**AC servo motor, 750 W, with holding brake**

**Who and why**
- A brand sells drives and motors online to small machine builders. Their vertical axes must not drop when power goes.
- Motors travel singly by parcel, and leads get tugged in unpacking. A damaged power lead should mean a new lead, not a returned motor.

**What it must fit**
- Machine: 80 mm square flange, four 6.5 mm holes on a 90 mm circle for M6 bolts fitted from the motor's side, pilot 70 h7 x 3.
- Shaft: 19 h6, 35 mm long with 29.5 mm of it usable, key 6 x 6 x 25, M6 thread in its end.
- Drive: 3 x 220 V, 5 A continuous, 15 A peak; 24 V ±10 % for the brake; 5 V and an RS-485 pair for position.

**Targets**
- 2.39 N m at 3000 rpm; 7.17 N m peak.
- Cogging at most 2 % of rated torque.
- Absolute position within one turn.
- Brake holds rated torque without power; the held shaft rocks at most 1 degree each way.
- Shaft load 335 N radial at mid-length and 167.5 N axial, either way; 20,000 h bearing life at rated speed.
- At most 130 mm behind the flange face; rigid connectors at most 20 mm above the 80 mm square; at most 3 kg.
- Any lead takes a 50 N pull. The power lead changes without opening the motor.

**Environment**
- IP65, 0 to 40 °C, no fan.
- Insulation class F: winding rise at most 105 K, bolted to a 250 mm square plate.

**Volume, cost and maker**
- 20,000 a year, at a works cost of 80 USD.
- The maker is a motor works. Its winding machines only turn work on a spindle, and no new ones are budgeted. Its assembly hall is not a clean room.

## Design

**What the numbers ask for**

The hard limits are 80 mm across, 130 mm long and no fan. Peak torque is three times rated, so the stator's anchoring is sized for 7.17 N m. Heat is sized for 2.39 N m. The worst shaft case is 335 N at mid-shaft together with 167.5 N along it. The brake must hold 2.39 N m without current, and still release at 21.6 V.

**Twelve coils without a needle**

A one-piece stator needs a needle that passes through each slot's mouth. The works has no such machine, and the needle's path would cost copper. Twelve separate tooth segments could be wound on a spindle, but the bore would then depend on twelve joints.

I split the stator the other way. A star of straight teeth is joined at the 46 mm bore by bridges 0.5 mm thick. Coils of 50 turns, wound on PPS bobbins, slide on from outside, and a yoke is pressed over the tooth ends. The bridges leak some flux, which is the price.

The stack is 38 mm long. Rated torque asks for a shear of 2.39 / (2π × 0.0224² × 0.038) = 20 kPa at the magnets. I estimate 39 V per 1000 rpm, so 117 V at rated speed, well under the drive's 220 V. With warm magnets I expect 4.1 A at rated torque and 13 A at peak.

Star, yoke and rotor take 3 × 76 sheets, or 4.56 million a year. That pays for progressive dies, which also lock the sheets into packs.

**A rotor that skews itself**

Ten poles against twelve teeth cog 60 times a turn, every 6 degrees. Two rows of magnets set 3 degrees apart, half that period, cancel the main part. One rotor sheet serves both rows: its magnet seats lie 1.5 degrees off its holes, and the second pack is turned over.

The magnets are bonded and banded. The rotor is then 45.1 mm across, which leaves a gap of 0.45 mm.

**Bearings for a belt pull**

The bearing centres are 81.5 mm apart, and the load acts 28.5 mm ahead of the front one. The front bearing carries 335 × 110 / 81.5 = 452 N and the rear one 117 N.

A 6004 in front lasts (9400 / 452)³ million turns, about 50,000 h at 3000 rpm. Its 42 mm outside passes through the stator, so the rotor goes in from the rear with both bearings on. It floats, pushed rearward by a 70 N wave washer.

The 6202 at the rear is held both ways by shoulders and circlips, which keeps the encoder's gap steady. Its worst axial load is 167.5 + 70 = 238 N. The equivalent load is 0.56 × 117 + 1.65 × 238 = 458 N, for about 27,000 h.

**The brake goes round the rear bearing**

The brake is 22 mm long. If the rear bearing's boss stood behind it, everything aft would move back 13.1 mm, and the motor would reach 130.6 mm. So the brake's yoke has a 40 mm bore and sits over the boss. The motor ends at 117.5 mm.

Nine springs of 26 N clamp a phenolic disc between two steel plates. Only the disc's outer 4 mm rubs, at a mean radius of 26.7 mm. With a friction of 0.3 it holds 9 × 26 × 2 × 0.0267 × 0.3 = 3.7 N m. At 0.24 it still holds 3.0 N m, where springs of 21 N would hold only 2.4 N m.

The air gap is 0.12 mm, so the three spacers are ground to suit each measured disc and armature. That costs labour, but it lets an 11.5 W coil do the work. The yoke is pressed and sintered, since one punch forms its coil groove and spring pockets.

**Reading position outside a clean room**

An optical disc needs clean assembly and costs more. A magnet on the shaft's end, read by a chip on a round board, tolerates dust and suits the 80 USD aim. The magnet's brass hub centres itself on the cone in the shaft's end. Pegs let carrier and board go on one way only.

**Frame, heat and torque**

The housing is an aluminium extrusion, bored in one chucking. One section serves its whole length, including the corners cut back for the mounting bolts. An M6 cap head clears them by 0.3 mm. That leaves walls of 2.2 mm at the corners and 2.5 mm at mid-side round the 75 mm bore. The shields are die-cast A380 and then turned. The rear cover is moulded, as it carries no shaft load.

The stator is shrunk in with 0.09 mm of grip. With the bore at the top of H7 only 0.06 mm remains, and 0.06 / (75 × 11e-6) = 73 K of warming uses that up. A 3 mm key pin therefore takes the torque, at 7.17 / 0.0362 = 198 N, or 28 MPa in shear. Epoxy potting bonds the stator as well and leads heat out of the end turns.

Copper loss is 3 × 4.1² × 0.98 = 49 W cold and about 71 W hot.

**Three leads, one of them on a plug**

The power lead ends in a plug held by two M2.5 screws. Its socket has two screws of its own, so it stays on the housing when the plug is off. A lead fixed in a gland would be cheaper but could not be changed from outside. The phase pins plug straight into a socket on the stator's ring board, so no loose phase cores run inside the housing.

The brake and encoder leads leave through two equal outlets. A ring crimped on each jacket bears on a step in its outlet, and the brake lead plugs into the yoke through the housing wall. The power lead has such a ring too, inside its gland nut and behind the seal, because the squeezed seal alone would be a weak grip.

**Assembly and service**

1. Slide the wound bobbins onto the star, press on the yoke and solder the ring board.
2. Shrink this into the housing, pot it and fit the power socket.
3. Build the rotor with its front bearing and brake hub. Slide the closed brake onto the hub in plain sight, then press on the rear shield with its bearing.
4. Pass this unit in from the rear. Add the front shield, seal and key.
5. Fit the encoder, cover, plug and outlets.

The cover comes off with four screws, without touching the bearings.

**Check against the brief**

- **Machine interface and leads to the drive:** met as drawn. The 80 mm flange has four 6.5 mm holes on 90 mm and a pilot of 69.98 × 3 mm. The shaft is 18.99 × 35 mm, 29.5 mm of it usable, with a 6 × 6 × 25 key and an M6 thread. The leads carry three phases and earth, 24 V, and 5 V with the RS-485 pair.
- **Torque and current:** 4.1 A and 13 A are estimates; to be tested. The plug at the power lead's far end is rated 9 A, so peaks must be short; the longest it can bear must be worked out before release.
- **Cogging:** to be tested.
- **Absolute position:** the magnet's field turns once with the shaft, which allows it. The encoder board's chips are not drawn; they must be chosen and laid out, then tested.
- **Brake torque:** 3.7 N m by calculation, and 9 × 26 × 2 × 0.0267 × 0.24 = 3.0 N m at a friction of 0.24, a quarter above the rated torque; to be tested. Springs of 21 N would leave almost no margin there, which is too little where a slip drops a vertical axis.
- **Brake release at 21.6 V:** to be tested hot. I expect it to release until wear opens the gap to about 0.19 mm. Springs of 21 N would allow 0.21 mm, but hold too little.
- **Rocking:** met. Hub play gives 0.34 degrees and armature play 0.23, so 0.57 each way.
- **Shaft load:** met. At the 19.5 mm grinding groove under the front bearing, bending is at most 32 × 335 × 28.5 / (π × 19.5³) = 13 MPa. A notch factor of 3 makes that 39 MPa, and peak torque adds 5 MPa of shear, against a fatigue strength near 250 MPa for C45. The rear bearing's circlips, good for kilonewtons, hold the 167.5 N as a pull, and its shoulders hold it as a push.
- **Bearing life:** fatigue life met for each bearing, the rear one being the shorter-lived at 27,000 h. The bearings may run near 110 °C, so grease life is to be tested.
- **Length and height:** met at 117.5 mm and 16 mm. The cable bends stand higher.
- **Mass:** about 2.55 kg estimated, so met; to be confirmed by weighing.
- **Winding rise:** about 90 K estimated; to be tested. There is no temperature sensor, so the drive's overload trip must guard the winding.
- **IP65:** missed at the leads' far ends; the motor itself is to be tested. O-rings, gaskets and a lip seal close the joints, but tapped holes through the housing's top rely on sealing threadlocker. The plugs at the leads' far ends are not sealed, so they miss IP65. Sealed ones must replace them, unless the buyer agrees to house them in a dry enclosure; that is still to be asked.
- **50 N pull:** to be tested; a crimped ring holds each of the three jackets.
- **Earth core's slack:** missed. If the power lead's ring slips, the earth core is the first to go taut, and it must be the last. Its path in the plug is less than 1 mm longer than a straight line, while those of the phase cores are about 3 mm longer. Before release a longer path for it must be worked out, and the plug may grow 4 mm taller to make room. The model does not have this yet.
- **Power lead change:** met, but the plug's screw holes open into the housing while the plug is off. It is a job for a dry place, and the screws need fresh sealing threadlocker.
- **Works cost:** not costed, so the 80 USD isn't shown; parts and labour must be priced before release. The spindle-wound coils, magnetic encoder, extruded housing and standard bearings serve it.

design.py (build123d, millimetres) builds the pieces and their assembly, and ends with product, the parts list, where each made piece names the folder of its shop programs. Its other words: bodies: what moves as one, the first standing still; joins: how the copies of a body hold; joints: a tree, each at 0 in the pose drawn; stops: copies that meet at the end of a range; springs: their two ends; cables: drawn only; order: each copy with the way it comes from, and how far; show: about six seconds of the product at work; stands: false if it is held, hung or bolted down; mounted: what a wall, door or bench holds; in_place: wound, tied or threaded where it sits; yearly: how many are made in a year; spec: the ratings, loads, sizes and flows of such a product; drives: what moves each axis. Part 1 of 3:

FILE: design.py
"""AC servo motor, 750 W, 80 mm flange, with holding brake and serial encoder."""

import functools
import math

from build123d import *


# Pieces on the motor's axis have z rearward and y up. A "station" (_AT) is a distance behind the flange face.

# ---- Mounting face: the 80 mm servo flange, for four M6 bolts ----
FRAME = 80
FLANGE_T, FLANGE_R = 8, 7
BOLT_CIRCLE, BOLT_HOLE = 90, 6.5
PILOT_D, PILOT_H = 69.98, 3  # 70 h7
SHAFT_D, SHAFT_OUT, SHAFT_USABLE = 18.99, 35, 29.5  # 19 h6
KEY_W, KEY_L, KEYWAY_W, KEYWAY_FLOOR = 6, 25, 5.98, 6  # ISO 773 key; keyway N9, 15.5 under its floor
KEY_HOLE_AT, KEY_ANGLE = 9.5, 95
END_THREAD, END_THREAD_L, END_SINK = 6, 15, 6.6

# ---- Shop standards ----
PITCH = {2: 0.4, 2.5: 0.45, 3: 0.5, 4: 0.7, 6: 1}
TAP_DRILL = {2: 1.6, 2.5: 2.05, 3: 2.5, 4: 3.3, 6: 5}
CLEARANCE = {2: 2.4, 2.5: 2.9, 3: 3.4, 4: 4.5}
DRILL_POINT = 140
DRAFT = 1
STOCK = 0.5  # on machined faces of castings
LEAD = 0.5  # lead-in chamfers
SLIP = 0.03  # off the diameter of a spigot
BOND = 0.05  # room for epoxy

# ---- Frame ----
RELIEF, RELIEF_R, EDGE_R = 26.3, 6, 3.5  # the corners are cut back for the mounting bolts
GROOVES, GROOVE_FIRST, GROOVE_PITCH = 3, 11.9, 3.3
GROOVE_MOUTH, GROOVE_FLOOR, GROOVE_DEPTH = 2.4, 1.7, 0.9
HOUSING_AT, HOUSING_L = 10, 89
STATOR_SEAT, REAR_BORE = 75, 74  # H7
SHOULDER_CORNER = 0.1  # the largest radius that lets the stack's sharp edge down onto the shoulder between them
TIE_R, TIE_ANGLE, TIE_THREAD_L = 42, 31, 13
WASHER_BORE, WASHER_D, WASHER_T, WASHER_GAP = 4.1, 7, 1.2, 0.4  # DIN 7980, under the shield screws
SHIELD_AT, SHIELD_T = HOUSING_AT + HOUSING_L, 5
SPIGOT_L = 3.5
RING_CORD, RING_GROOVE_W, RING_GROOVE_DEPTH, RING_AT = 1, 1.4, 0.78, 1.6  # ISO 3601 O-rings

# ---- Front shield ----
NOTCH_R, NOTCH_DEPTH = 4.6, 5.4
POCKET_IN, POCKET_OUT, POCKET_DEPTH, POCKET_RIB = 47, 61, 1.2, 4.6
MOAT_IN, MOAT_OUT = 35.6, 40.8
SEAL_D, SEAL_W, SEAL_LIP_BORE = 30, 5, 27  # ISO 6194 seal, seat H8
WAVE_AT, WAVE_H, WAVE_SQUEEZE = 2.8, 2.2, 0.3
FRONT_BEARING = (20, 42, 12)  # 6004, which passes through the stator
FRONT_BEARING_AT = WAVE_AT + WAVE_H
FRONT_BOSS_D, FRONT_BOSS_END = 47, 15.5
WELL_D, WELL_FLOOR, WELL_RIB = 69.6, 2, 2.4
FLANGE_CORES, FLANGE_CORE_FLOOR = [(41.2, 60, 5.4)], 2.5  # radius, angle, diameter

# ---- Stator: a star of teeth takes its coils ready wound, and is pressed into a yoke ----
TEETH, LAMINATION_T, LAMINATIONS = 12, 0.5, 76
INTERLOCK_D, INTERLOCK_H, INTERLOCK_GRIP = 1, 0.25, 0.02
STACK_AT, STACK_L = 22, LAMINATIONS * LAMINATION_T
STACK_END, STACK_MIDDLE = STACK_AT + STACK_L, STACK_AT + STACK_L / 2
STATOR_D, STATOR_BORE = STATOR_SEAT + 0.09, 46  # the shrink fit centres it, but is spent near 110 C: the key pin and the potting carry the torque
TOOTH_W, TOOTH_TIP, TOOTH_ROOT, TOOTH_END, TOOTH_GRIP = 5.8, 23.8, 33.8, 34.5, 0.02  # along the tooth; its end is tight on each face of its notch
BRIDGE_T, BRIDGE_W, PUNCH_R, SLOT_BACK_R = 0.5, 4, 0.25, 1
HALF_SLOT = 180 / TEETH
STAR_INTERLOCK_R, YOKE_INTERLOCK_R = 29, 36
KEY_PIN_D, KEY_PIN_L, KEY_PIN_X, KEY_PIN_AT, KEY_PIN_PLAY = 3, 5, 9.7, 26, 0.1  # ISO 2338, in the underside, behind a tooth
BOBBIN_WALL, BOBBIN_PLAY, BOBBIN_END_PLAY, BOBBIN_H, BOBBIN_DRAFT = 0.8, 0.05, 0.3, 6, 0.5
COIL_BUILD, COIL_END_BUILD, COIL_GAP, SEPARATOR_T = 4.1, 4.6, 0.4, 0.25  # six layers of 0.75 over the enamel hold 53 turns
POST_H, POST_W, POST_OUT = 4.5, 3, 35.6
TERMINAL_R, TERMINAL_D, TERMINAL_L, TERMINAL_FOOT = 34.3, 1, 7, 2.6
POTTING_AT, POTTING_MOUTH, SCREW_ROOM_W, SCREW_ROOM_Y, SCREW_ROOM_L = 15, 49.2, 24, 35.2, 4.5
BOARD_T = 1.6
RING_BOARD_D, RING_BOARD_BORE, RING_BOARD_AT = 71.4, 47, STACK_END + BOBBIN_H
TERMINAL_HOLE, LEG_ROW, LEG_D, LEG_HOLE = 1.2, 25.1, 1, 1.1
BOARD_SOCKET_W, BOARD_SOCKET_H, BOARD_SOCKET_IN, BOARD_SOCKET_OUT, BOARD_SOCKET_DEPTH = 12.6, 5.2, 24, 35, 6
RING_BOARD_FLAT = BOARD_SOCKET_OUT  # the rim is cut back, clear of the power socket's tail

# ---- Rotor ----
POLES, ROW_SKEW = 10, 3
CORE_D, CORE_BORE, CORE_HOLE, CORE_HOLE_R = 38.8, 23, 3, 15
NUB_W, NUB_H = 0.8, 0.5
MAGNET_ARC, MAGNET_CROWN, MAGNET_EDGE = 33, 2.95, 2.1
MAGNET_D = CORE_D + 2 * (BOND + MAGNET_CROWN)
BAND_T = 0.15
BALANCE_D, BALANCE_T, BALANCE_HOLE, BALANCE_HOLE_R = 42, 3, 3, 16.3
COLLAR_D, KNURL_D, WAIST_D = 26, CORE_BORE + 0.08, 22.6
HUB_SEAT, HUB_FLAT, HUB_GRIP, HUB_LEAD_D = 20, 9, 0.035, 19.8  # the brake hub is pressed on, 20 r5 in H7
SHAFT_FLAT = HUB_FLAT - 0.1  # only the round grips, so that the milled flat can't split the sintered hub
SEAT_GRIP, UNDERCUT_W, UNDERCUT_DEPTH = 0.01, 2, 0.25  # bearing seats k5, with a run-out for the wheel
STUB_D, STUB_AT, SHAFT_END, STUB_THREAD_L = 8, SHIELD_AT + 1.4, SHIELD_AT + 5, 9.5

# ---- Rear shield ----
REAR_BEARING, REAR_BEARING_AT = (15, 35, 11), SHIELD_AT - 12  # 6202
REAR_BOSS_D, REAR_BOSS_AT, REAR_SHOULDER_BORE = 40, REAR_BEARING_AT - 4.6, 30
BORE_CLIP = (37, 1.6, 1.5)  # DIN 472 35: groove diameter, groove width, ring thickness
BEARING_CLIP = (14.3, 1.1, 1)  # DIN 471 15
YOKE_RELIEF_D, YOKE_RELIEF = 56, 2
TRAY_D, TRAY_FLOOR = 69.6, 1  # the hollow for the encoder
SEAT_D, SEAT_H, CARRIER_PILOT, CARRIER_PILOT_H = 53, 2.5, 40, 1.2

# ---- Brake ----
BRAKE_D, YOKE_L, BRAKE_GAP = 72, 13.5, 0.12  # the spacers are ground to suit each disc and armature, for a gap within 0.02
YOKE_AT = SHIELD_AT - SPIGOT_L - YOKE_L
COIL_GROOVE_IN, COIL_GROOVE_OUT, COIL_GROOVE_DEPTH = 47, 58, 10.8
BRAKE_R, SPRING_R = 31.8, 32.5  # the circles of the screws and of the springs
SPRINGS, SPRING_ANGLE, SPRING_POCKET = 9, 30, 4
SPRING_D, SPRING_WIRE, SPRING_COILS, SPRING_FREE = 3.8, 0.7, 10, 14.6  # 26 N each
SPRING_L = COIL_GROOVE_DEPTH + BRAKE_GAP
PLATE_SCREW_ANGLE, MOUNT_SCREW_ANGLE = 10, 50
PLATE_T, PLATE_BORE, PLATE_SINK = 2.8, REAR_BOSS_D, 6.8
DISC_D, DISC_T, DISC_BAND, DISC_RELIEF = 57.4, 2.8, 4, 0.2
ARMATURE_AT = YOKE_AT - BRAKE_GAP - PLATE_T
DISC_AT = ARMATURE_AT - DISC_T
END_PLATE_AT = DISC_AT - PLATE_T
SPACER_D, SPACER_BORE, SPACER_L, SPACER_NOTCH = 5.5, 3.2, YOKE_AT - DISC_AT, 5.75
HUB_AT, HUB_L, HUB_AF, HUB_R, HUB_PLAY = YOKE_AT - 7.5, 7, 28, 4, 0.12
PUNCH_LAND = 0.15
COIL_L, POTTING = 10.3, 0.25
BRAKE_HEADER_W, BRAKE_HEADER_T, BRAKE_HEADER_H, BRAKE_HEADER_WALL, BRAKE_HEADER_AT = 5.9, 4.5, 6, 0.5, 29.8  # two ways at 2 mm; its foot's radius
BRAKE_WAY_PITCH, BRAKE_PLUG_OUT = 2, 2

# ---- Encoder ----
SENSOR_MAGNET_D, SENSOR_MAGNET_T = 10, 2.5  # 100 mT at the sensor, 1.1 away
SENSOR_HUB_AF, SENSOR_HUB_LIFT, SENSOR_HUB_H = 12, 0.3, 4.3  # heights above the shaft's end
SENSOR_MAGNET_AT = SENSOR_HUB_H - SENSOR_MAGNET_T
STUD, STUD_L, STUD_SINK, STUD_RELIEF, STUD_NECK = 4, 8, 6, 1.5, 3
CARRIER_AT, CARRIER_H, CARRIER_D, CARRIER_FOOT, CARRIER_WINDOW = SHIELD_AT + SEAT_H, 9, 44.4, 3, 24
CARRIER_SCREW_R, CARRIER_BOSS = 22.8, 6.4
BOARD_D, BOARD_AT, BOARD_HOLE = 52, CARRIER_AT + CARRIER_H, 2.7
PEG_R, PEG_D, PEG_H, PEG_HOLE, PEG_HOLE_L = 21.2, 1.5, 1.5, 1.6, 2
BOARD_PEG_ANGLES, CARRIER_PEG_ANGLE = (35, 205), 150  # board and carrier go on one way only
HEADER_W, HEADER_L, HEADER_H, HEADER_MOUTH = 9.5, 4.05, 4.25, 24.5  # JST GH, 5 ways

# ---- Rear cover ----
COVER_AT, COVER_L, COVER_RELIEF_R, COVER_EDGE = SHIELD_AT + SHIELD_T, 13.5, 8, 1
COVER_WALL, COVER_PLAY, COVER_CORE = 2.2, 0.2, 4.6
COVER_PIN, COVER_PIN_R, COVER_PIN_ANGLE = 2.8, 39.8, 22  # coring
HEAD_ROOM_R, HEAD_ROOM_L = 3.9, 5.5
COVER_SCREW_R, COVER_SCREW_ANGLE, COVER_SCREW_SEAT, COVER_SCREW_BORE = 41.3, 59, 5.5, 6
COVER_PAD, INSERT_D, INSERT_L, INSERT_HOLE_L = 0.3, 3, 4, 5.3
INSERT_BOSS_W, INSERT_BOSS_L, INSERT_BOSS_IN, INSERT_BOSS_AT = 5.6, 5, 33.5, SPIGOT_L + 0.3

# ---- Cable outlets: z up from the face that they stand on ----
BRAKE_OUTLET_AT, ENCODER_OUTLET_AT = 85, COVER_AT + 6.3
OUTLET_W, OUTLET_L, OUTLET_H = 13, 12, 10.5
EAR_SPAN, EAR_L, EAR_H = 25, 8, 7
OUTLET_SCREWS, OUTLET_SEAT, OUTLET_HEAD_BORE, OUTLET_BORE = 18.4, 5.6, 4.3, 6.6
CONE_D, CONE_H, CONE_ANGLE, CONE_SQUEEZE = 8.6, 4, 5, 0.3
FERRULE_D, FERRULE_L, FERRULE_STEP = 7.6, 2.5, 8.2  # crimped on the jacket, it takes a pull to the outlet's step
FOOT_SEAL_T, FOOT_SEAL_ROOM, FOOT_SEAL_D, FOOT_SEAL_L, FOOT_SEAL_W = 1.6, 1.15, 9.8, 22, 4.8
RIM, SHANK_GRIP = 1, 0.2  # gaskets lie inside a rim, and close on their screws
BRAKE_LEAD_HOLE, ENCODER_LEAD_HOLE = 7.6, 5.6
POWER_CABLE, BRAKE_CABLE, ENCODER_CABLE = 6.3, 6.3, 5.3

# ---- Power connector: origin between its screws, y rearward, z up from the housing ----
PLUG_AT, PLUG_SCREWS, PLUG_SEAT, PLUG_HEAD_BORE = 66, 18, 8, 4.9
SOCKET_H, SOCKET_FRONT, SOCKET_BACK = 3, -7.5, 12.5
SOCKET_FRONT_W, SOCKET_W, SOCKET_BACK_W = 20.4, 26, 18
PLUG_BACK, PLUG_BACK_W, PLUG_TOP_W, PLUG_AXIS, PLUG_H = 8.5, 19.2, 18.4, 8.6, 16
NECK_ANGLE, NECK_W, NECK_L, NECK_BEVEL = 30, 12.8, 14.5, 0.5
FACET_H, FACET_ANGLE = 3.4, 18  # the sloping band under the plug's top
GLAND_THREAD, GLAND_PITCH, NOSE_L, NOSE_BORE = 10, 1, 6.5, 6.6
GLAND_CORE, NOSE_RELIEF, NOSE_RELIEF_D = GLAND_THREAD - GLAND_PITCH, 1.5, 8.7  # both threads are cut, not moulded
NUT_D, NUT_L, NUT_AF, NUT_RIBBED, NUT_RIBS, NUT_GAP = 13.4, 14.5, 12, 6.8, 20, 0.3  # long enough for the seal and the ferrule behind it
NUT_RIM_D, NUT_RIM_L = 12.4, 1
NUT_THREAD_L, NUT_FLOOR, GLAND_SEAL_D, GLAND_SEAL_L = 7.8, 1.8, 8.8, 4.6
GASKET_T, GASKET_ROOM, SOCKET_GASKET_BAND, SOCKET_GASKET_EAR = 1, 0.8, 1.5, 5
ROOM_W, ROOM_L, ROOM_MIDDLE, ROOM_LEDGE, INSERT_H = 12.4, 12, 0.4, 0.6, 4.2
PIN_D, PIN_PITCH, PIN_ROW, PIN_TIP, PIN_L = 1.5, 4.2, 4.4, 1.7, 12  # 2.7 of creepage between phases
CONTACT_D, CONTACT_L, CONTACT_AT, CONTACT_GRIP, CRIMP_D, CRIMP_L = 2, 7, -1.3, 3.3, 1.2, 3.3
GUIDE_W, GUIDE_AT, GUIDE_LEAD, GUIDE_PLAY = 3.7, -2.8, 0.4, 0.15  # the insert's nose finds its well before a pin meets a contact
WELL_W = GUIDE_W + GUIDE_PLAY
TAIL_W, TAIL_H = 5.5, 4.6  # the tail passes the housing's wall, for 2.5 of creepage
WINDOW_W = TAIL_W + 0.2
EARTH_X, EARTH_Y, EARTH_WELL, EARTH_TIP = 2.8, -2.6, 5.2, 6.8  # it makes 0.5 before the phases
EARTH_AF, EARTH_HEX_H, EARTH_STUD, EARTH_STUD_L, EARTH_NECK, EARTH_RELIEF = 4, 2.4, 2.5, 3.8, 1.9, 0.9
EARTH_CONTACT_AT, EARTH_BARREL_L, EARTH_BARREL_ANGLE = SOCKET_H + 0.3, 4, 195
SOCKET_SCREW, TAB_SCREW, SOCKET_BOSS, TAB_SINK = (-EARTH_X, EARTH_Y), (0, 10.2), 3.8, 3.9  # the socket's own two M2
TAB_CONE, TAB_UNDER = 4.4, 0.1  # ISO 15065 countersink, sunk so that the plug's rim passes over the head
PHASE_PINS = [(k * PIN_PITCH, PIN_ROW) for k in (-1, 0, 1)]
EARTH_PIN = (EARTH_X, EARTH_Y)

# ---- Labels and lead ends ----
LABEL_T, LABEL_R = 0.15, 1.5
RATING_LABEL, RATING_LABEL_AT = (50, 25), 42.5
CODE_LABEL, CODE_LABEL_AT = (20, 21), 78.5
WAY_PITCH, LEAD_PLUG_BODY, LEAD_PLUG_NOSE = 4.14, 14, 9.7  # Mini-Universal MATE-N-LOK


# ---------------------------------------------------------------- Sketches and contours


def spot(radius, angle):
    return radius * math.cos(math.radians(angle)), radius * math.sin(math.radians(angle))


def spots(radius, count, angle=0):
    return [spot(radius, angle + k * 360 / count) for k in range(count)]


def turned(x, y, angle):
    c, s = spot(1, angle)
    return x * c - y * s, x * s + y * c


def lean(depth, angle=DRAFT):
    return depth * math.tan(math.radians(angle))


def outline(corners, plane=Plane.XY):
    """A closed outline through corners (x, y) or (x, y, radius)."""
    with BuildSketch() as flat:
        with BuildLine():
            Polyline(*[c[:2] for c in corners], close=True)
        make_face()
        for radius in {c[2] for c in corners if len(c) > 2}:
            round_ones = [Vector(*c[:2]) for c in corners if c[2:] == (radius,)]
            fillet([v for v in flat.vertices() if any((Vector(v) - p).length < 1e-4 for p in round_ones)], radius)
    face = flat.sketch.face()
    return plane * (face if face.normal_at().Z > 0 else -face)


def half_section(corners):
    """An outline of (radius, z), to revolve about z."""
    return outline(corners, Plane.XZ)


def band(inner_d, outer_d, z0, z1):
    return half_section([(inner_d / 2, z0), (outer_d / 2, z0), (outer_d / 2, z1), (inner_d / 2, z1)])


def cone(d0, z0, d1, z1):
    return half_section([(0, z0), (d0 / 2, z0), (d1 / 2, z1), (0, z1)])


def frame_corners(relief_r=RELIEF_R, grooved=False):
    """The square with relieved corners that housing, shields and cover share."""
    h = FRAME / 2
    middles = sorted(s * (GROOVE_FIRST + k * GROOVE_PITCH) for s in (-1, 1) for k in range(GROOVES))
    groove = [(h, -GROOVE_MOUTH / 2), (h - GROOVE_DEPTH, -GROOVE_FLOOR / 2), (h - GROOVE_DEPTH, GROOVE_FLOOR / 2), (h, GROOVE_MOUTH / 2)]
    corners = []
    for side in range(4):
        grooves = [(x, middle + y, 0.4) for middle in middles for x, y in groove] if grooved and side % 2 == 0 else []
        row = [(h, -RELIEF, EDGE_R), *grooves, (h, RELIEF, EDGE_R), (RELIEF, RELIEF, relief_r)]
        corners += [(*turned(x, y, 90 * side), r) for x, y, r in row]
    return corners


def spigot_contour(bore, face, way):
    """From the tip's lead-in to the face that the spigot stands on; way is +1 if it points to +z."""
    r, tip = (bore - SLIP) / 2, face + way * SPIGOT_L
    return [(r - LEAD, tip), (r, tip - way * LEAD), (r, face)]


def ring_groove(bore, face, way):
    """Root diameter and both flanks of the O-ring's groove in a spigot."""
    middle = face + way * RING_AT
    return bore - 2 * RING_GROOVE_DEPTH, middle - RING_GROOVE_W / 2, middle + RING_GROOVE_W / 2


def drilled_depth(size, thread_l):
    return thread_l + 3 * PITCH[size]


def blind_thread(size, thread_l, sink=0):
    """A tapped hole from z = 0 downward, with the drill's run-out and point."""
    drill, deep = TAP_DRILL[size] / 2, drilled_depth(size, thread_l)
    mouth = [(sink / 2, 0), (size / 2, (size - sink) / 2)] if sink else [(size / 2, 0)]
    with BuildPart() as hole:
        point = deep + lean(drill, 90 - DRILL_POINT / 2)
        revolve(half_section([(0, 0), *mouth, (size / 2, -thread_l), (drill, -thread_l), (drill, -deep), (0, -point)]), Axis.Z)
    return hole.part


def drafted_pin(d, length, angle=DRAFT):
    """The room that a core pin leaves: d across at z = 0, wider toward +z."""
    with BuildPart() as pin:
        revolve(cone(d, 0, d + 2 * lean(length, angle), length), Axis.Z)
    return pin.part


def plain_ring(inner_d, outer_d, length):
    with BuildPart() as ring:
        revolve(band(inner_d, outer_d, 0, length), Axis.Z)
    return ring.part


# ---------------------------------------------------------------- Frame

BEYOND = 60  # a radius outside every corner
FRONT_BORE = [
    (FRONT_BEARING[1] / 2 + LEAD, FRONT_BOSS_END), (FRONT_BEARING[1] / 2, FRONT_BOSS_END - LEAD), (FRONT_BEARING[1] / 2, WAVE_AT),
    (SEAL_LIP_BORE / 2, WAVE_AT), (SEAL_LIP_BORE / 2, SEAL_W - PILOT_H),
]
SEAL_BORE = [(SEAL_D / 2 + 0.3, -PILOT_H), (SEAL_D / 2, 0.8 - PILOT_H), (SEAL_D / 2, SEAL_W - PILOT_H), (SEAL_LIP_BORE / 2, SEAL_W - PILOT_H)]
PILOT_CONTOUR = [(PILOT_D / 2 - LEAD, -PILOT_H), (PILOT_D / 2, LEAD - PILOT_H), (PILOT_D / 2, 0)]


def front_shield_casting():
    spigot_end, boss_end, lip = HOUSING_AT + SPIGOT_L, FRONT_BOSS_END, SEAL_LIP_BORE / 2 - STOCK
    with BuildPart() as casting:
        with BuildSketch(Plane.XY.offset(FLANGE_T)):
            RectangleRounded(FRAME, FRAME, FLANGE_R)
        extrude(amount=-FLANGE_T - STOCK, taper=DRAFT)
        extrude(outline(frame_corners(), Plane.XY.offset(FLANGE_T)), HOUSING_AT + STOCK - FLANGE_T, taper=2 * DRAFT)
        revolve(cone(PILOT_D + STOCK, -PILOT_H, PILOT_D + 2 * STOCK, 0), Axis.Z)
        revolve(cone(STATOR_SEAT + 2 * STOCK, HOUSING_AT, STATOR_SEAT + STOCK, spigot_end), Axis.Z)
        # The well round the bearing's boss, and its four ribs
        well = [(FRONT_BOSS_D / 2, boss_end), (FRONT_BOSS_D / 2 + 0.7, WELL_FLOOR, 1.5), (WELL_D / 2 - 0.7, WELL_FLOOR, 1.5), (WELL_D / 2 + 0.2, boss_end)]
        revolve(cone(FRONT_BOSS_D + 2, HOUSING_AT, FRONT_BOSS_D + 2, boss_end), Axis.Z)
        revolve(half_section(well), Axis.Z, mode=Mode.SUBTRACT)
        with BuildSketch(Plane.XY.offset(HOUSING_AT)):
            with PolarLocations((FRONT_BOSS_D + WELL_D) / 4, 4, 45):
                Rectangle((WELL_D - FRONT_BOSS_D) / 2 + 1, WELL_RIB)
        extrude(amount=WELL_FLOOR - HOUSING_AT - 0.5, taper=-3)
        bore = FRONT_BEARING[1] / 2 - STOCK
        cored = [(0, boss_end), (bore + 0.2, boss_end), (bore - 0.4, WAVE_AT + STOCK, 1), (lip, WAVE_AT + STOCK), (lip, SEAL_W - PILOT_H - STOCK)]
        revolve(half_section([*cored, (SEAL_D / 2 - STOCK - 0.2, SEAL_W - PILOT_H - STOCK), (SEAL_D / 2 - STOCK + 0.2, -PILOT_H), (0, -PILOT_H)]), Axis.Z, mode=Mode.SUBTRACT)
        # Ring groove and arc pockets in the pilot's face
        floor, slope = POCKET_DEPTH - PILOT_H, lean(POCKET_DEPTH, 20)
        moat = [(MOAT_IN / 2, -PILOT_H), (MOAT_IN / 2 + slope, floor, 0.8), (MOAT_OUT / 2 - slope, floor, 0.8), (MOAT_OUT / 2, -PILOT_H)]
        revolve(half_section(moat), Axis.Z, mode=Mode.SUBTRACT)
        with BuildSketch(Plane.XY.offset(-PILOT_H)) as pockets:
            Circle(POCKET_OUT / 2)
            Circle(POCKET_IN / 2, mode=Mode.SUBTRACT)
            for angle in (45, -45):
                Rectangle(FRAME, POCKET_RIB, rotation=angle, mode=Mode.SUBTRACT)
            fillet(pockets.vertices(), 1.5)
        extrude(amount=POCKET_DEPTH, taper=20, mode=Mode.SUBTRACT)
        fillet([e for f in casting.faces().filter_by(Plane.XY) if abs(f.center().Z - floor) < 1e-3 and not f.inner_wires() for e in f.edges()], 0.6)
        # Notches for the screw heads, open to the flange's edge
        x, y = spot(TIE_R, TIE_ANGLE)
        with BuildSketch(Plane.XY.offset(NOTCH_DEPTH)):
            with PolarLocations(0, 4):
                with Locations((x + NOTCH_R, y)):
                    SlotCenterToCenter(2 * NOTCH_R, 2 * NOTCH_R)
        extrude(amount=-NOTCH_DEPTH - STOCK, taper=-3, mode=Mode.SUBTRACT)
        # Coring under the housing's lobes
        with BuildSketch(Plane.XY.offset(HOUSING_AT + STOCK)):
            for radius, angle, d in FLANGE_CORES:
                with PolarLocations(radius, 4, angle):
                    Circle(d / 2)
        extrude(amount=FLANGE_CORE_FLOOR - HOUSING_AT - STOCK, taper=3, mode=Mode.SUBTRACT)
        with BuildSketch(Plane.XY.offset(-STOCK)):
            with PolarLocations(BOLT_CIRCLE / 2, 4, 45):
                Circle(BOLT_HOLE / 2 - 0.25)
        extrude(amount=FLANGE_T + STOCK, taper=3, mode=Mode.SUBTRACT)
    return casting.part


def make_front_shield():
    casting, behind, ahead = front_shield_casting(), FRONT_BOSS_END + 2, -PILOT_H - 2
    spigot, step = spigot_contour(STATOR_SEAT, HOUSING_AT, 1), (FRONT_BOSS_D + WELL_D) / 4
    with BuildPart() as shield:
        add(casting)
        rear_cut = [(0, behind), (0, FRONT_BORE[-1][1]), *FRONT_BORE[::-1], (step, FRONT_BOSS_END), (step, spigot[0][1]), *spigot, (BEYOND, HOUSING_AT), (BEYOND, behind)]
        revolve(half_section(rear_cut), Axis.Z, mode=Mode.SUBTRACT)
        root, z0, z1 = ring_groove(STATOR_SEAT, HOUSING_AT, 1)
        revolve(band(root, FRAME, z0, z1), Axis.Z, mode=Mode.SUBTRACT)
        revolve(half_section([(0, ahead), (0, SEAL_BORE[-1][1]), *SEAL_BORE[::-1], *PILOT_CONTOUR, (BEYOND, 0), (BEYOND, ahead)]), Axis.Z, mode=Mode.SUBTRACT)
        with PolarLocations(BOLT_CIRCLE / 2, 4, 45):
            Hole(BOLT_HOLE / 2)
        with PolarLocations(TIE_R, 4, TIE_ANGLE):
            Hole(CLEARANCE[4] / 2)
    return shield.part


HOUSING_BORE = [
    (STATOR_SEAT / 2 + LEAD, 0), (STATOR_SEAT / 2, LEAD), (STATOR_SEAT / 2, STACK_END - HOUSING_AT), (REAR_BORE / 2, STACK_END - HOUSING_AT),
    (REAR_BORE / 2, HOUSING_L - LEAD), (REAR_BORE / 2 + LEAD, HOUSING_L),
]
# Holes in the housing's top as (x, z)
under_plug = lambda points: [(-x, PLUG_AT + y - HOUSING_AT) for x, y in points]
PLUG_THREADS = under_plug([(-PLUG_SCREWS / 2, 0), (PLUG_SCREWS / 2, 0), EARTH_PIN])
SMALL_THREADS = under_plug([SOCKET_SCREW, TAB_SCREW]) + [(s * OUTLET_SCREWS / 2, BRAKE_OUTLET_AT - HOUSING_AT) for s in (-1, 1)]
WINDOW_AT, LEAD_HOLE_AT = PLUG_AT + PIN_ROW - HOUSING_AT, BRAKE_OUTLET_AT - HOUSING_AT


def make_housing():
    with BuildPart() as housing:
        extrude(outline(frame_corners(grooved=True)), HOUSING_L)
        revolve(half_section([(0, 0), *HOUSING_BORE, (0, HOUSING_L)]), Axis.Z, mode=Mode.SUBTRACT)
        thread = blind_thread(4, TIE_THREAD_L)
        with Locations(*[Location((x, y, z), (flip, 0, 0)) for x, y in spots(TIE_R, 4, TIE_ANGLE) for z, flip in ((0, 180), (HOUSING_L, 0))]):
            add(thread, mode=Mode.SUBTRACT)
        with BuildSketch(Plane.XZ.offset(-FRAME / 2)):
            with Locations((0, WINDOW_AT)):
                SlotCenterToCenter(2 * PIN_PITCH, WINDOW_W)
            with Locations((0, LEAD_HOLE_AT)):
                Circle(BRAKE_LEAD_HOLE / 2)
            with Locations(*PLUG_THREADS):
                Circle(2.5 / 2)
            with Locations(*SMALL_THREADS):
                Circle(2 / 2)
        extrude(amount=FRAME / 4, mode=Mode.SUBTRACT)
        with BuildSketch(Plane.XZ.offset(FRAME / 2)):  # reamed for the stator's key pin
            with Locations((KEY_PIN_X, KEY_PIN_AT - HOUSING_AT)):
                Circle(KEY_PIN_D / 2)
        extrude(amount=-FRAME / 4, mode=Mode.SUBTRACT)
    return housing.part


# The rear shield's z = 0 is the face that lies on the housing
REAR_BOSS_END, REAR_SHOULDER = REAR_BOSS_AT - SHIELD_AT, REAR_BEARING_AT + REAR_BEARING[2] - SHIELD_AT
BORE_CLIP_GROOVE = (BORE_CLIP[0], REAR_BEARING_AT - SHIELD_AT - BORE_CLIP[1], REAR_BEARING_AT - SHIELD_AT)
COVER_RING_GROOVE = ring_groove(REAR_BORE + COVER_PLAY, SHIELD_T, 1)
REAR_SEAT = [
    (REAR_BEARING[1] / 2 + LEAD, REAR_BOSS_END), (REAR_BEARING[1] / 2, REAR_BOSS_END + LEAD), (REAR_BEARING[1] / 2, REAR_SHOULDER),
    (REAR_SHOULDER_BORE / 2, REAR_SHOULDER), (REAR_SHOULDER_BORE / 2, SEAT_H + CARRIER_PILOT_H),
]
REAR_BOSS = [((REAR_BOSS_D - SLIP) / 2 - LEAD, REAR_BOSS_END), ((REAR_BOSS_D - SLIP) / 2, REAR_BOSS_END + LEAD), ((REAR_BOSS_D - SLIP) / 2, -SPIGOT_L)]
CARRIER_SEAT = [(CARRIER_PILOT / 2 - 0.3, SEAT_H + CARRIER_PILOT_H), (CARRIER_PILOT / 2, SEAT_H + CARRIER_PILOT_H - 0.3), (CARRIER_PILOT / 2, SEAT_H)]


def rear_shield_casting():
    boss_end, yoke_face, relief = REAR_BOSS_END, -SPIGOT_L - STOCK, YOKE_RELIEF - SPIGOT_L
    rim, seat, boss, bore = SHIELD_T + SPIGOT_L, SEAT_H + STOCK, REAR_BOSS_D / 2, REAR_BEARING[1] / 2 - STOCK
    spigot, hole = REAR_BORE / 2 + STOCK, REAR_SHOULDER_BORE / 2 - STOCK
    section = [
        (bore + 0.2, boss_end), (boss + 0.3, boss_end), (boss + 0.8, relief, 0.8), (YOKE_RELIEF_D / 2 - 0.5, relief, 0.8), (YOKE_RELIEF_D / 2, yoke_face),
        (spigot - 0.2, yoke_face), (spigot, 0), (spigot, SHIELD_T), (spigot - 0.2, rim), (TRAY_D / 2 + 0.4, rim), (TRAY_D / 2, TRAY_FLOOR),
        (SEAT_D / 2 + 0.4, TRAY_FLOOR, 0.8), (SEAT_D / 2, seat), (CARRIER_PILOT / 2 + STOCK, seat), (CARRIER_PILOT / 2 + 0.3, seat + CARRIER_PILOT_H),
        (hole + 0.2, seat + CARRIER_PILOT_H), (hole - 0.2, REAR_SHOULDER - STOCK), (bore - 0.4, REAR_SHOULDER - STOCK, 0.8),
    ]
    with BuildPart() as casting:
        extrude(outline(frame_corners(), Plane.XY.offset(-STOCK)), SHIELD_T + 2 * STOCK, taper=DRAFT)
        Cylinder(REAR_BORE / 2 - 1, FRAME, mode=Mode.SUBTRACT)
        revolve(half_section(section), Axis.Z)
    return casting.part


def make_rear_shield():
    casting, ahead, behind = rear_shield_casting(), REAR_BOSS_END - 2, SHIELD_T + SPIGOT_L + 2
    front, rear = spigot_contour(REAR_BORE, 0, -1), spigot_contour(REAR_BORE, SHIELD_T, 1)
    tray = (SEAT_D + TRAY_D) / 4
    with BuildPart() as shield:
        add(casting)
        front_cut = [(0, ahead), (0, REAR_SEAT[-1][1]), *REAR_SEAT[::-1], *REAR_BOSS, *front, (BEYOND, 0), (BEYOND, ahead)]
        revolve(half_section(front_cut), Axis.Z, mode=Mode.SUBTRACT)
        rear_cut = [(0, behind), (0, CARRIER_SEAT[0][1]), *CARRIER_SEAT, (tray, SEAT_H), (tray, rear[0][1]), *rear, (BEYOND, SHIELD_T), (BEYOND, behind)]
        revolve(half_section(rear_cut), Axis.Z, mode=Mode.SUBTRACT)
        for root, z0, z1 in (ring_groove(REAR_BORE, 0, -1), COVER_RING_GROOVE):
            revolve(band(root, FRAME, z0, z1), Axis.Z, mode=Mode.SUBTRACT)
        revolve(band(0, *BORE_CLIP_GROOVE), Axis.Z, mode=Mode.SUBTRACT)
        with PolarLocations(TIE_R, 4, TIE_ANGLE):
            Hole(CLEARANCE[4] / 2)
        with PolarLocations(COVER_SCREW_R, 4, COVER_SCREW_ANGLE):
            Hole(3 / 2)
        with PolarLocations(BRAKE_R, 3, MOUNT_SCREW_ANGLE):
            Hole(CLEARANCE[3] / 2)
        with PolarLocations(CARRIER_SCREW_R, 2):
            Hole(2.5 / 2)
        with Locations((*spot(PEG_R, CARRIER_PEG_ANGLE), SEAT_H)):
            Hole(PEG_HOLE / 2, PEG_HOLE_L)
    return shield.part


def outlet_foot(inset=0):
    with BuildSketch() as foot:
        RectangleRounded(OUTLET_W - 2 * inset, OUTLET_L - 2 * inset, 2.2 - inset)
        RectangleRounded(EAR_SPAN - 2 * inset, EAR_L - 2 * inset, 2.2 - inset)
    return foot.sketch.face()


COVER_CORES = spots(TIE_R - 0.5, 4, TIE_ANGLE)
COVER_TOP = Plane(origin=(0, FRAME / 2 + COVER_PAD, ENCODER_OUTLET_AT - COVER_AT), x_dir=(1, 0, 0), z_dir=(0, 1, 0))


def head_rooms():
    """Notches in the cover for the heads of the rear shield's screws."""
    x, y = spot(TIE_R, TIE_ANGLE)
    with BuildPart() as rooms:
        with BuildSketch():
            with PolarLocations(0, 4):
                with Locations((x - HEAD_ROOM_R, y - HEAD_ROOM_R)):
                    RectangleRounded(4 * HEAD_ROOM_R, 4 * HEAD_ROOM_R, HEAD_ROOM_R, align=Align.MIN)
        extrude(amount=HEAD_ROOM_L, taper=DRAFT)
    return rooms.part


def make_rear_cover():
    room, mouth = COVER_L - COVER_WALL, (REAR_BORE + COVER_PLAY) / 2
    with BuildPart() as cover:
        extrude(outline(frame_corners(COVER_RELIEF_R)), COVER_L, taper=1.5 * DRAFT)
        fillet(cover.faces().sort_by(Axis.Z)[-1].edges(), COVER_EDGE)
        extrude(COVER_TOP * outlet_foot(), -2 * COVER_PAD - 0.4)
        revolve(half_section([(0, 0), (mouth + 0.3, 0), (mouth, 0.3), (mouth - lean(room), room, 1.2), (0, room)]), Axis.Z, mode=Mode.SUBTRACT)
        add(head_rooms(), mode=Mode.SUBTRACT)
        # Coring behind the notches, and the cover's own screw holes
        with BuildSketch(Plane.XY.offset(HEAD_ROOM_L)):
            with Locations(*COVER_CORES):
                Circle(COVER_CORE / 2)
        extrude(amount=room - HEAD_ROOM_L, taper=DRAFT, mode=Mode.SUBTRACT)
        with BuildSketch():
            with Locations(*[turned(COVER_PIN_R, 0, side * COVER_PIN_ANGLE + 90 * k) for side in (-1, 1) for k in range(4)]):
                Circle(COVER_PIN / 2)
        extrude(amount=room, taper=DRAFT, mode=Mode.SUBTRACT)
        with BuildSketch(Plane.XY.offset(COVER_SCREW_SEAT)):
            with PolarLocations(COVER_SCREW_R, 4, COVER_SCREW_ANGLE):
                Circle(COVER_SCREW_BORE / 2)
        extrude(amount=COVER_L, taper=-DRAFT, mode=Mode.SUBTRACT)
        with BuildSketch(Plane.XY.offset(COVER_SCREW_SEAT)):
            with PolarLocations(COVER_SCREW_R, 4, COVER_SCREW_ANGLE):
                Circle(CLEARANCE[3] / 2)
        extrude(amount=-COVER_SCREW_SEAT, taper=-DRAFT, mode=Mode.SUBTRACT)
        with BuildSketch(COVER_TOP):
            Circle(ENCODER_LEAD_HOLE / 2 + 0.1)
        extrude(amount=-8, taper=DRAFT, mode=Mode.SUBTRACT)
        # Bosses keep the inserts' holes blind
        with BuildSketch(Plane.XY.offset(room + COVER_WALL / 2)):
            with Locations((0, INSERT_BOSS_IN + INSERT_BOSS_L / 2)):
                with GridLocations(OUTLET_SCREWS, 0, 2, 1):
                    RectangleRounded(INSERT_BOSS_W, INSERT_BOSS_L, 1.5)
        extrude(amount=INSERT_BOSS_AT - room - COVER_WALL / 2, taper=DRAFT)
        with BuildSketch(COVER_TOP):
            with GridLocations(OUTLET_SCREWS, 0, 2, 1):
                Circle(INSERT_D / 2)
        extrude(amount=-INSERT_HOLE_L, mode=Mode.SUBTRACT)
    return cover.part


def label(size):
    with BuildPart() as film:
        with BuildSketch():
            RectangleRounded(*size, LABEL_R)
        extrude(amount=LABEL_T)
    return film.part


def make_rating_label():
    return label(RATING_LABEL)


def make_code_label():
    return label(CODE_LABEL)


# ---------------------------------------------------------------- Stator


def beside_tooth(along, across):
    """A point of the slot on +x, measured along and across the tooth above it."""
    return turned(along, -across, HALF_SLOT)


def mirrored(corners):
    """Corners above the x axis, and their images below it."""
    return [*corners, *[(c[0], -c[1], *c[2:]) for c in corners[::-1] if abs(c[1]) > 1e-6]]


def all_round(corners):
    """One slot's corners, from its upper side to its lower, and those of the other slots."""
    return [(*turned(x, y, -k * 360 / TEETH), radius) for k in range(TEETH) for x, y, radius in corners]


def lamination(plan, interlocks):
    """A sheet with half-sheared pegs under it, which the die presses into the pits of the sheet before."""
    with BuildPart() as sheet:
        extrude(plan, LAMINATION_T, dir=(0, 0, 1))
        with BuildSketch():
            with Locations(*interlocks):
                Circle((INTERLOCK_D + INTERLOCK_GRIP) / 2)
        extrude(amount=-INTERLOCK_H)
        with BuildSketch(Plane.XY.offset(LAMINATION_T)):
            with Locations(*interlocks):
                Circle(INTERLOCK_D / 2)
        extrude(amount=-INTERLOCK_H, mode=Mode.SUBTRACT)
    return sheet.part


COS_SLOT, SIN_SLOT = spot(1, HALF_SLOT)
on_flank = lambda along, grip=0: (*beside_tooth(along, TOOTH_W / 2 - grip), PUNCH_R)
SLOT_MOUTH = [on_flank(TOOTH_TIP), ((TOOTH_TIP - BRIDGE_W / 2 * SIN_SLOT) / COS_SLOT, BRIDGE_W / 2, PUNCH_R), (STATOR_BORE / 2 + BRIDGE_T, BRIDGE_W / 2, PUNCH_R)]
SLOT_BACK = (TOOTH_ROOT / COS_SLOT, 0, SLOT_BACK_R)
STAR_RIM = all_round(mirrored([on_flank(TOOTH_END), *SLOT_MOUTH]))
YOKE_INSIDE = all_round(mirrored([on_flank(TOOTH_END - TOOTH_GRIP, TOOTH_GRIP), on_flank(TOOTH_ROOT, TOOTH_GRIP), SLOT_BACK]))
STAR_INTERLOCKS, YOKE_INTERLOCKS = spots(STAR_INTERLOCK_R, TEETH, HALF_SLOT), spots(YOKE_INTERLOCK_R, TEETH // 2, HALF_SLOT)
KEY_GROOVE = [
    (KEY_PIN_X + side * (KEY_PIN_D + KEY_PIN_PLAY) / 2, up * (KEY_PIN_L + KEY_PIN_PLAY) - FRAME / 2, PUNCH_R) for side, up in ((-1, 0), (1, 0), (1, 1), (-1, 1))
]


def make_star_lamination():
    """Twelve straight teeth, held together at the bore by bridges that saturate."""
    with BuildSketch() as plan:
        add(outline(STAR_RIM))
        Circle(STATOR_BORE / 2, mode=Mode.SUBTRACT)
    return lamination(plan.sketch, STAR_INTERLOCKS)


def make_yoke_lamination():
    with BuildSketch() as plan:
        Circle(STATOR_D / 2)
        add([outline(YOKE_INSIDE), outline(KEY_GROOVE)], mode=Mode.SUBTRACT)
    return lamination(plan.sketch, YOKE_INTERLOCKS)


# Bobbin and coil have z along the tooth, from the motor's axis, and y rearward from the stack's middle
BOBBIN_L, BOBBIN_OUT = STACK_L + 2 * BOBBIN_H, TOOTH_ROOT - BOBBIN_PLAY
BOBBIN_WINDOW = (TOOTH_W + 2 * BOBBIN_PLAY, STACK_L + 2 * BOBBIN_END_PLAY)
BOBBIN_TUBE = [size + 2 * BOBBIN_WALL for size in BOBBIN_WINDOW]


def half_slot(along, gap):
    """Across from the tooth's middle to half of gap short of the slot's."""
    return lean(along, HALF_SLOT) - gap / 2 / COS_SLOT


def over_tooth(size, radius=0):
    """A column along the tooth, with draft toward its tip."""
    with BuildPart() as column:
        with BuildSketch(Plane.XY.offset(BOBBIN_OUT)):
            RectangleRounded(*size, radius) if radius else Rectangle(*size)
        extrude(amount=TOOTH_TIP - BOBBIN_OUT, taper=-BOBBIN_DRAFT)
    return column.part


def bobbin_flange(back, way):
    """The section of a flange that lies on z = back and faces way; it thins toward its edges, for the slides."""
    face = back + way * BOBBIN_WALL
    edge = half_slot(min(back, face), SEPARATOR_T)
    return outline([(-edge, back), (edge, back), (edge, face), (0, face + way * lean(edge, BOBBIN_DRAFT)), (-edge, face)], Plane.XZ)


@functools.cache
def make_coil_bobbin():
    """One piece closes the winding off from the tooth's flanks, ends and tip, and from the yoke."""
    post_top, post_in = STACK_L / 2 + POST_H, BOBBIN_OUT - BOBBIN_WALL
    with BuildPart() as bobbin:
        add(over_tooth(BOBBIN_TUBE, 1))
        for back, way in ((TOOTH_TIP, 1), (BOBBIN_OUT, -1)):
            extrude(bobbin_flange(back, way), BOBBIN_L / 2, both=True)
        with Locations((0, BOBBIN_WINDOW[1] / 2, post_in)):
            Box(POST_W, post_top - BOBBIN_WINDOW[1] / 2, POST_OUT - post_in, align=(Align.CENTER, Align.MIN, Align.MIN))
        with Locations((0, post_top, TERMINAL_R)):  # the wire's way to its pin
            Box(POST_W + 1, BOBBIN_H, POST_W + 1, align=(Align.CENTER, Align.MIN, Align.CENTER), mode=Mode.SUBTRACT)
        add(over_tooth(BOBBIN_WINDOW), mode=Mode.SUBTRACT)
        chamfer(bobbin.faces().sort_by(Axis.Z)[0].inner_wires().edges(), PUNCH_R)
        with BuildSketch(Plane.XZ.offset(-post_top)):
            with Locations((0, TERMINAL_R)):
                Circle((TERMINAL_D + BOND) / 2)
        extrude(amount=POST_H - TERMINAL_FOOT, mode=Mode.SUBTRACT)
    return bobbin.part


def winding_room():
    """Six layers deep where the slot is wide, and fewer toward the tip."""
    flank = BOBBIN_TUBE[0] / 2 + COIL_BUILD
    knee = (flank + COIL_GAP / 2 / COS_SLOT) * COS_SLOT / SIN_SLOT
    with BuildPart() as room:
        for along in (TOOTH_TIP + BOBBIN_WALL, knee, BOBBIN_OUT - BOBBIN_WALL):
            with BuildSketch(Plane.XY.offset(along)):
                RectangleRounded(2 * min(flank, half_slot(along, COIL_GAP)), BOBBIN_TUBE[1] + 2 * COIL_END_BUILD, COIL_END_BUILD)
        loft(ruled=True)
    return room.part


def make_stator_coil():
    """50 turns, wound in layers on the bobbin before it goes onto its tooth."""
    with BuildPart() as coil:
        add(winding_room())
        add([make_coil_bobbin(), over_tooth(BOBBIN_TUBE, 1)], mode=Mode.SUBTRACT)
    return coil.part


SEPARATOR_IN, SEPARATOR_W, SEPARATOR_R = STATOR_BORE / 2 + BRIDGE_T, 11.3, 0.5


def make_phase_separator():
    """It stands between the coils of two phases, from the bridge to the yoke."""
    with BuildPart() as film:
        with BuildSketch():
            RectangleRounded(BOBBIN_L, SEPARATOR_W, SEPARATOR_R)
        extrude(amount=SEPARATOR_T)
    return film.part


TOOTH_ANGLES = [90 + HALF_SLOT + 2 * HALF_SLOT * k for k in range(TEETH)]
on_tooth = lambda angle: Pos(0, 0, STACK_MIDDLE) * Rot(0, 0, angle + 90) * Rot(90, 0, 0)
COIL_PLACES = [on_tooth(angle) for angle in TOOTH_ANGLES]
KEY_PIN_PLACE = Pos(KEY_PIN_X, -FRAME / 2, KEY_PIN_AT) * Rot(-90, 0, 0)
SEPARATOR_PLACES = [on_tooth(angle + HALF_SLOT) * Location(Plane((-SEPARATOR_T / 2, 0, SEPARATOR_IN + SEPARATOR_W / 2), (0, 1, 0), (1, 0, 0))) for angle in TOOTH_ANGLES[1::2]]


def make_stator_potting():
    """Cast under vacuum round a mandrel. It fills the slots, leads the heat of the end turns to the housing, and bonds the stator there."""
    bore, seat, rear = STATOR_BORE / 2 + BOND, STATOR_SEAT / 2, REAR_BORE / 2
    slot = outline(mirrored([SLOT_BACK, beside_tooth(TOOTH_ROOT, TOOTH_W / 2), *SLOT_MOUTH]))
    with BuildPart() as potting:
        revolve(half_section([(POTTING_MOUTH / 2, POTTING_AT), (seat, POTTING_AT), (seat, STACK_AT), (bore, STACK_AT), (bore, POTTING_AT + POTTING_MOUTH / 2 - bore)]), Axis.Z)
        revolve(band(2 * bore, 2 * rear, STACK_END, RING_BOARD_AT), Axis.Z)
        with BuildSketch(Plane.XY.offset(STACK_AT)):
            add(outline(KEY_GROOVE))  # it is drawn through the key groove too, where it bonds and seals the pin
            Circle(seat, mode=Mode.INTERSECT)
            with PolarLocations(0, TEETH):
                add(slot)
        extrude(amount=STACK_L)
        with Locations(KEY_PIN_PLACE):
            Cylinder((KEY_PIN_D + BOND) / 2, KEY_PIN_L, align=(Align.CENTER, Align.CENTER, Align.MIN), mode=Mode.SUBTRACT)
        with Locations(*COIL_PLACES):
            add([make_coil_bobbin(), winding_room(), over_tooth(BOBBIN_TUBE, 1)], mode=Mode.SUBTRACT)
        with Locations(*SEPARATOR_PLACES):
            add(make_phase_separator(), mode=Mode.SUBTRACT)
        with BuildSketch(Plane.XY.offset(STACK_AT)):
            with Locations(*YOKE_INTERLOCKS):
                Circle((INTERLOCK_D + INTERLOCK_GRIP) / 2)
        extrude(amount=-INTERLOCK_H, mode=Mode.SUBTRACT)
        with BuildSketch(Plane.XY.offset(RING_BOARD_AT)):
            with PolarLocations(TERMINAL_R, TEETH, HALF_SLOT):
                Circle((TERMINAL_D + BOND) / 2)
        extrude(amount=TERMINAL_FOOT - BOBBIN_H, mode=Mode.SUBTRACT)
        with Locations((0, SCREW_ROOM_Y, RING_BOARD_AT)):  # a rubber plug keeps the connector's threads free
            Box(SCREW_ROOM_W, FRAME, SCREW_ROOM_L, align=(Align.CENTER, Align.MIN, Align.MAX), mode=Mode.SUBTRACT)
    return potting.part


def round_pin(d, length, lead=None):
    with BuildPart() as pin:
        Cylinder(d / 2, length, align=(Align.CENTER, Align.CENTER, Align.MIN))
        chamfer(pin.edges().filter_by(GeomType.CIRCLE), lead or d / 5)
    return pin.part


def make_terminal_pin():
    return round_pin(TERMINAL_D, TERMINAL_L)


def make_key_pin():
    return round_pin(KEY_PIN_D, KEY_PIN_L, 0.3)


BOARD_SOCKET_LEGS = [(x, LEG_ROW) for x, _ in PHASE_PINS]


def make_ring_board():
    with BuildPart() as board:
        with BuildSketch():
            Circle(RING_BOARD_D / 2)
            split(bisect_by=Plane.ZX.offset(RING_BOARD_FLAT), keep=Keep.BOTTOM)
            Circle(RING_BOARD_BORE / 2, mode=Mode.SUBTRACT)
            with PolarLocations(TERMINAL_R, TEETH, HALF_SLOT):
                Circle(TERMINAL_HOLE / 2, mode=Mode.SUBTRACT)
            with Locations(*BOARD_SOCKET_LEGS):
                Circle(LEG_HOLE / 2, mode=Mode.SUBTRACT)
        extrude(amount=BOARD_T)
    return board.part

def make_board_socket():
    """It stands on the ring board, at z = 0; the phase pins enter its three silos from +y."""
    mouth = Plane(origin=(0, BOARD_SOCKET_OUT, PLUG_AT + PIN_ROW - RING_BOARD_AT - BOARD_T), x_dir=(1, 0, 0), z_dir=(0, 1, 0))
    with BuildPart() as socket:
        with Locations((0, BOARD_SOCKET_IN)):
            Box(BOARD_SOCKET_W, BOARD_SOCKET_OUT - BOARD_SOCKET_IN, BOARD_SOCKET_H, align=(Align.CENTER, Align.MIN, Align.MIN))
        with Locations(mouth):
            with GridLocations(PIN_PITCH, 0, len(PHASE_PINS), 1):
                CounterSinkHole(PIN_D / 2, PIN_D / 2 + LEAD, BOARD_SOCKET_DEPTH)
        with BuildSketch():
            with Locations(*BOARD_SOCKET_LEGS):
                Circle(LEG_D / 2)
        extrude(amount=-BOARD_T)  # soldered in paste, they end flush toward the coils
    return socket.part


# ---------------------------------------------------------------- Rotor

COLLAR_AT, COLLAR_END, KNURL_END = FRONT_BEARING_AT + FRONT_BEARING[2], STACK_AT - BALANCE_T, STACK_END + BALANCE_T
FRONT_SEAT_D, REAR_SEAT_D, HUB_SEAT_D = FRONT_BEARING[0] + SEAT_GRIP, REAR_BEARING[0] + SEAT_GRIP, HUB_SEAT + HUB_GRIP
HUB_END = HUB_AT + HUB_L
SHAFT_GROOVES = [
    (FRONT_SEAT_D - 2 * UNDERCUT_DEPTH, COLLAR_AT - UNDERCUT_W, COLLAR_AT),
    (HUB_SEAT_D - 2 * UNDERCUT_DEPTH, HUB_AT, HUB_AT + UNDERCUT_W),
    (REAR_SEAT_D - 2 * UNDERCUT_DEPTH, REAR_BEARING_AT, REAR_BEARING_AT + UNDERCUT_W),
    (BEARING_CLIP[0], REAR_BEARING_AT + REAR_BEARING[2], REAR_BEARING_AT + REAR_BEARING[2] + BEARING_CLIP[1]),
]


def shaft_front(stock=0):
    """From the output end to the collar; stock stays on the ground diameters."""
    end, seat, step = SHAFT_D / 2 + stock, FRONT_SEAT_D / 2 + stock, SHAFT_USABLE - SHAFT_OUT
    return [
        (end - LEAD - stock, -SHAFT_OUT), (end, LEAD + stock - SHAFT_OUT), (end, step), (seat, step + 1.4), (seat, COLLAR_AT),
        (COLLAR_D / 2 - 0.3, COLLAR_AT), (COLLAR_D / 2, COLLAR_AT + 0.3), (COLLAR_D / 2, COLLAR_END),
    ]


def shaft_rear(stock=0):
    """From the encoder's stub to the collar."""
    stub, seat, lead, hub = STUB_D / 2, REAR_SEAT_D / 2 + stock, HUB_LEAD_D / 2, HUB_SEAT_D / 2 + stock
    return [
        (stub - 0.3, SHAFT_END), (stub, SHAFT_END - 0.3), (stub, STUB_AT), (seat - 0.3 - stock, STUB_AT), (seat, STUB_AT - 0.3 - stock), (seat, REAR_BEARING_AT),
        (lead - 0.3, REAR_BEARING_AT), (lead, REAR_BEARING_AT - 0.3), (lead, HUB_END + LEAD), (hub, HUB_END - 4 * stock), (hub, HUB_AT),
        (WAIST_D / 2 - 0.3, HUB_AT), (WAIST_D / 2, HUB_AT - 0.3),
        (WAIST_D / 2, KNURL_END + 1), (KNURL_D / 2, KNURL_END), (KNURL_D / 2, COLLAR_END), (COLLAR_D / 2, COLLAR_END),
    ]


def make_shaft():
    with BuildPart() as shaft:
        revolve(half_section([(0, -SHAFT_OUT), *shaft_front(), *shaft_rear()[-2::-1], (0, SHAFT_END)]), Axis.Z)
        for root, z0, z1 in SHAFT_GROOVES:
            revolve(band(root, COLLAR_D, z0, z1), Axis.Z, mode=Mode.SUBTRACT)
        with BuildSketch(Plane.XZ.offset(-KEYWAY_FLOOR)):
            with Locations((0, -SHAFT_OUT)):
                SlotOverall(2 * KEY_L, KEYWAY_W, rotation=90)
        extrude(amount=-KEY_W, mode=Mode.SUBTRACT)
        with Locations((0, SHAFT_FLAT, HUB_AT)):  # the flat, which stays clear of the brake hub's
            Box(HUB_SEAT, 2, REAR_BEARING_AT - HUB_AT, align=(Align.CENTER, Align.MIN, Align.MIN), mode=Mode.SUBTRACT)
        with Locations(Location((0, 0, -SHAFT_OUT), (180, 0, 0))):
            add(blind_thread(END_THREAD, END_THREAD_L, END_SINK), mode=Mode.SUBTRACT)
        with Locations((0, 0, SHAFT_END)):
            add(blind_thread(STUD, STUB_THREAD_L, STUD_SINK), mode=Mode.SUBTRACT)
    return shaft.part


def make_key():
    """Square at the shaft's end, round toward the motor."""
    with BuildPart() as key:
        with BuildSketch():
            SlotOverall(2 * KEY_L, KEY_W, rotation=90)
            split(bisect_by=Plane.XZ, keep=Keep.BOTTOM)
        extrude(amount=KEY_W)
        chamfer([e for f in key.faces().filter_by(Plane.XY) for e in f.edges() if e.center().Y > 1], 0.3)
        with Locations((0, KEY_HOLE_AT)):
            Hole(3 / 2)  # M3, to jack the key out
    return key.part


CORE_INTERLOCKS = spots(BALANCE_HOLE_R, POLES // 2, 360 / POLES)  # the outermost pegs lie in the balance rings' holes


def make_rotor_lamination():
    """Its magnets' seats lie half the skew off its holes: with the holes in line, a pack that is turned over has the whole skew."""
    with BuildSketch() as plan:
        Circle(CORE_D / 2)
        with PolarLocations(CORE_D / 2, POLES, 180 / POLES + ROW_SKEW / 2):  # these space the magnets
            Rectangle(2 * NUB_H, NUB_W)
        Circle(CORE_BORE / 2, mode=Mode.SUBTRACT)
        with PolarLocations(CORE_HOLE_R, POLES // 2):
            Circle(CORE_HOLE / 2, mode=Mode.SUBTRACT)
    return lamination(plan.sketch, CORE_INTERLOCKS)


def make_rotor_magnet():
    seat, half = CORE_D / 2 + BOND, MAGNET_ARC / 2
    with BuildPart() as magnet:
        with BuildSketch():
            with BuildLine():
                under = ThreePointArc(spot(seat, -half), (seat, 0), spot(seat, half))
                crown = ThreePointArc(spot(seat + MAGNET_EDGE, -half), (MAGNET_D / 2, 0), spot(seat + MAGNET_EDGE, half))
                Line(under @ 0, crown @ 0)
                Line(under @ 1, crown @ 1)
            make_face()
        extrude(amount=STACK_L / 2, dir=(0, 0, 1))
    return magnet.part


def make_magnet_band():
    return plain_ring(MAGNET_D, MAGNET_D + 2 * BAND_T, STACK_L)


def make_balance_ring():
    with BuildPart() as ring:
        with BuildSketch():
            Circle(BALANCE_D / 2)
            Circle(CORE_BORE / 2, mode=Mode.SUBTRACT)
            with PolarLocations(BALANCE_HOLE_R, POLES):  # for balancing putty
                Circle(BALANCE_HOLE / 2, mode=Mode.SUBTRACT)
        extrude(amount=BALANCE_T)
    return ring.part


# ---------------------------------------------------------------- Brake


def yoke_hollows():
    """Coil groove and spring pockets, which one punch forms."""
    with BuildSketch() as hollows:
        Circle(COIL_GROOVE_OUT / 2)
        Circle(COIL_GROOVE_IN / 2, mode=Mode.SUBTRACT)
        with PolarLocations(SPRING_R, SPRINGS, SPRING_ANGLE):
            Circle(SPRING_POCKET / 2)
    return hollows.sketch


def header_slot():
    with BuildSketch() as slot:
        Rectangle(BRAKE_HEADER_W + 2 * BOND, BRAKE_D, align=(Align.CENTER, Align.MIN))
        Circle(BRAKE_D / 2, mode=Mode.INTERSECT)
        Circle(COIL_GROOVE_OUT / 2, mode=Mode.SUBTRACT)
    return slot.sketch


HEADER_SLOT_DEPTH = BRAKE_OUTLET_AT + BRAKE_HEADER_T / 2 - YOKE_AT
YOKE_BORE = [(REAR_BOSS_D / 2, 0), (REAR_BOSS_D / 2, YOKE_L - 0.4), (REAR_BOSS_D / 2 + 0.4, YOKE_L)]
YOKE_THREADS = spots(BRAKE_R, 3, PLATE_SCREW_ANGLE) + spots(BRAKE_R, 3, MOUNT_SCREW_ANGLE)
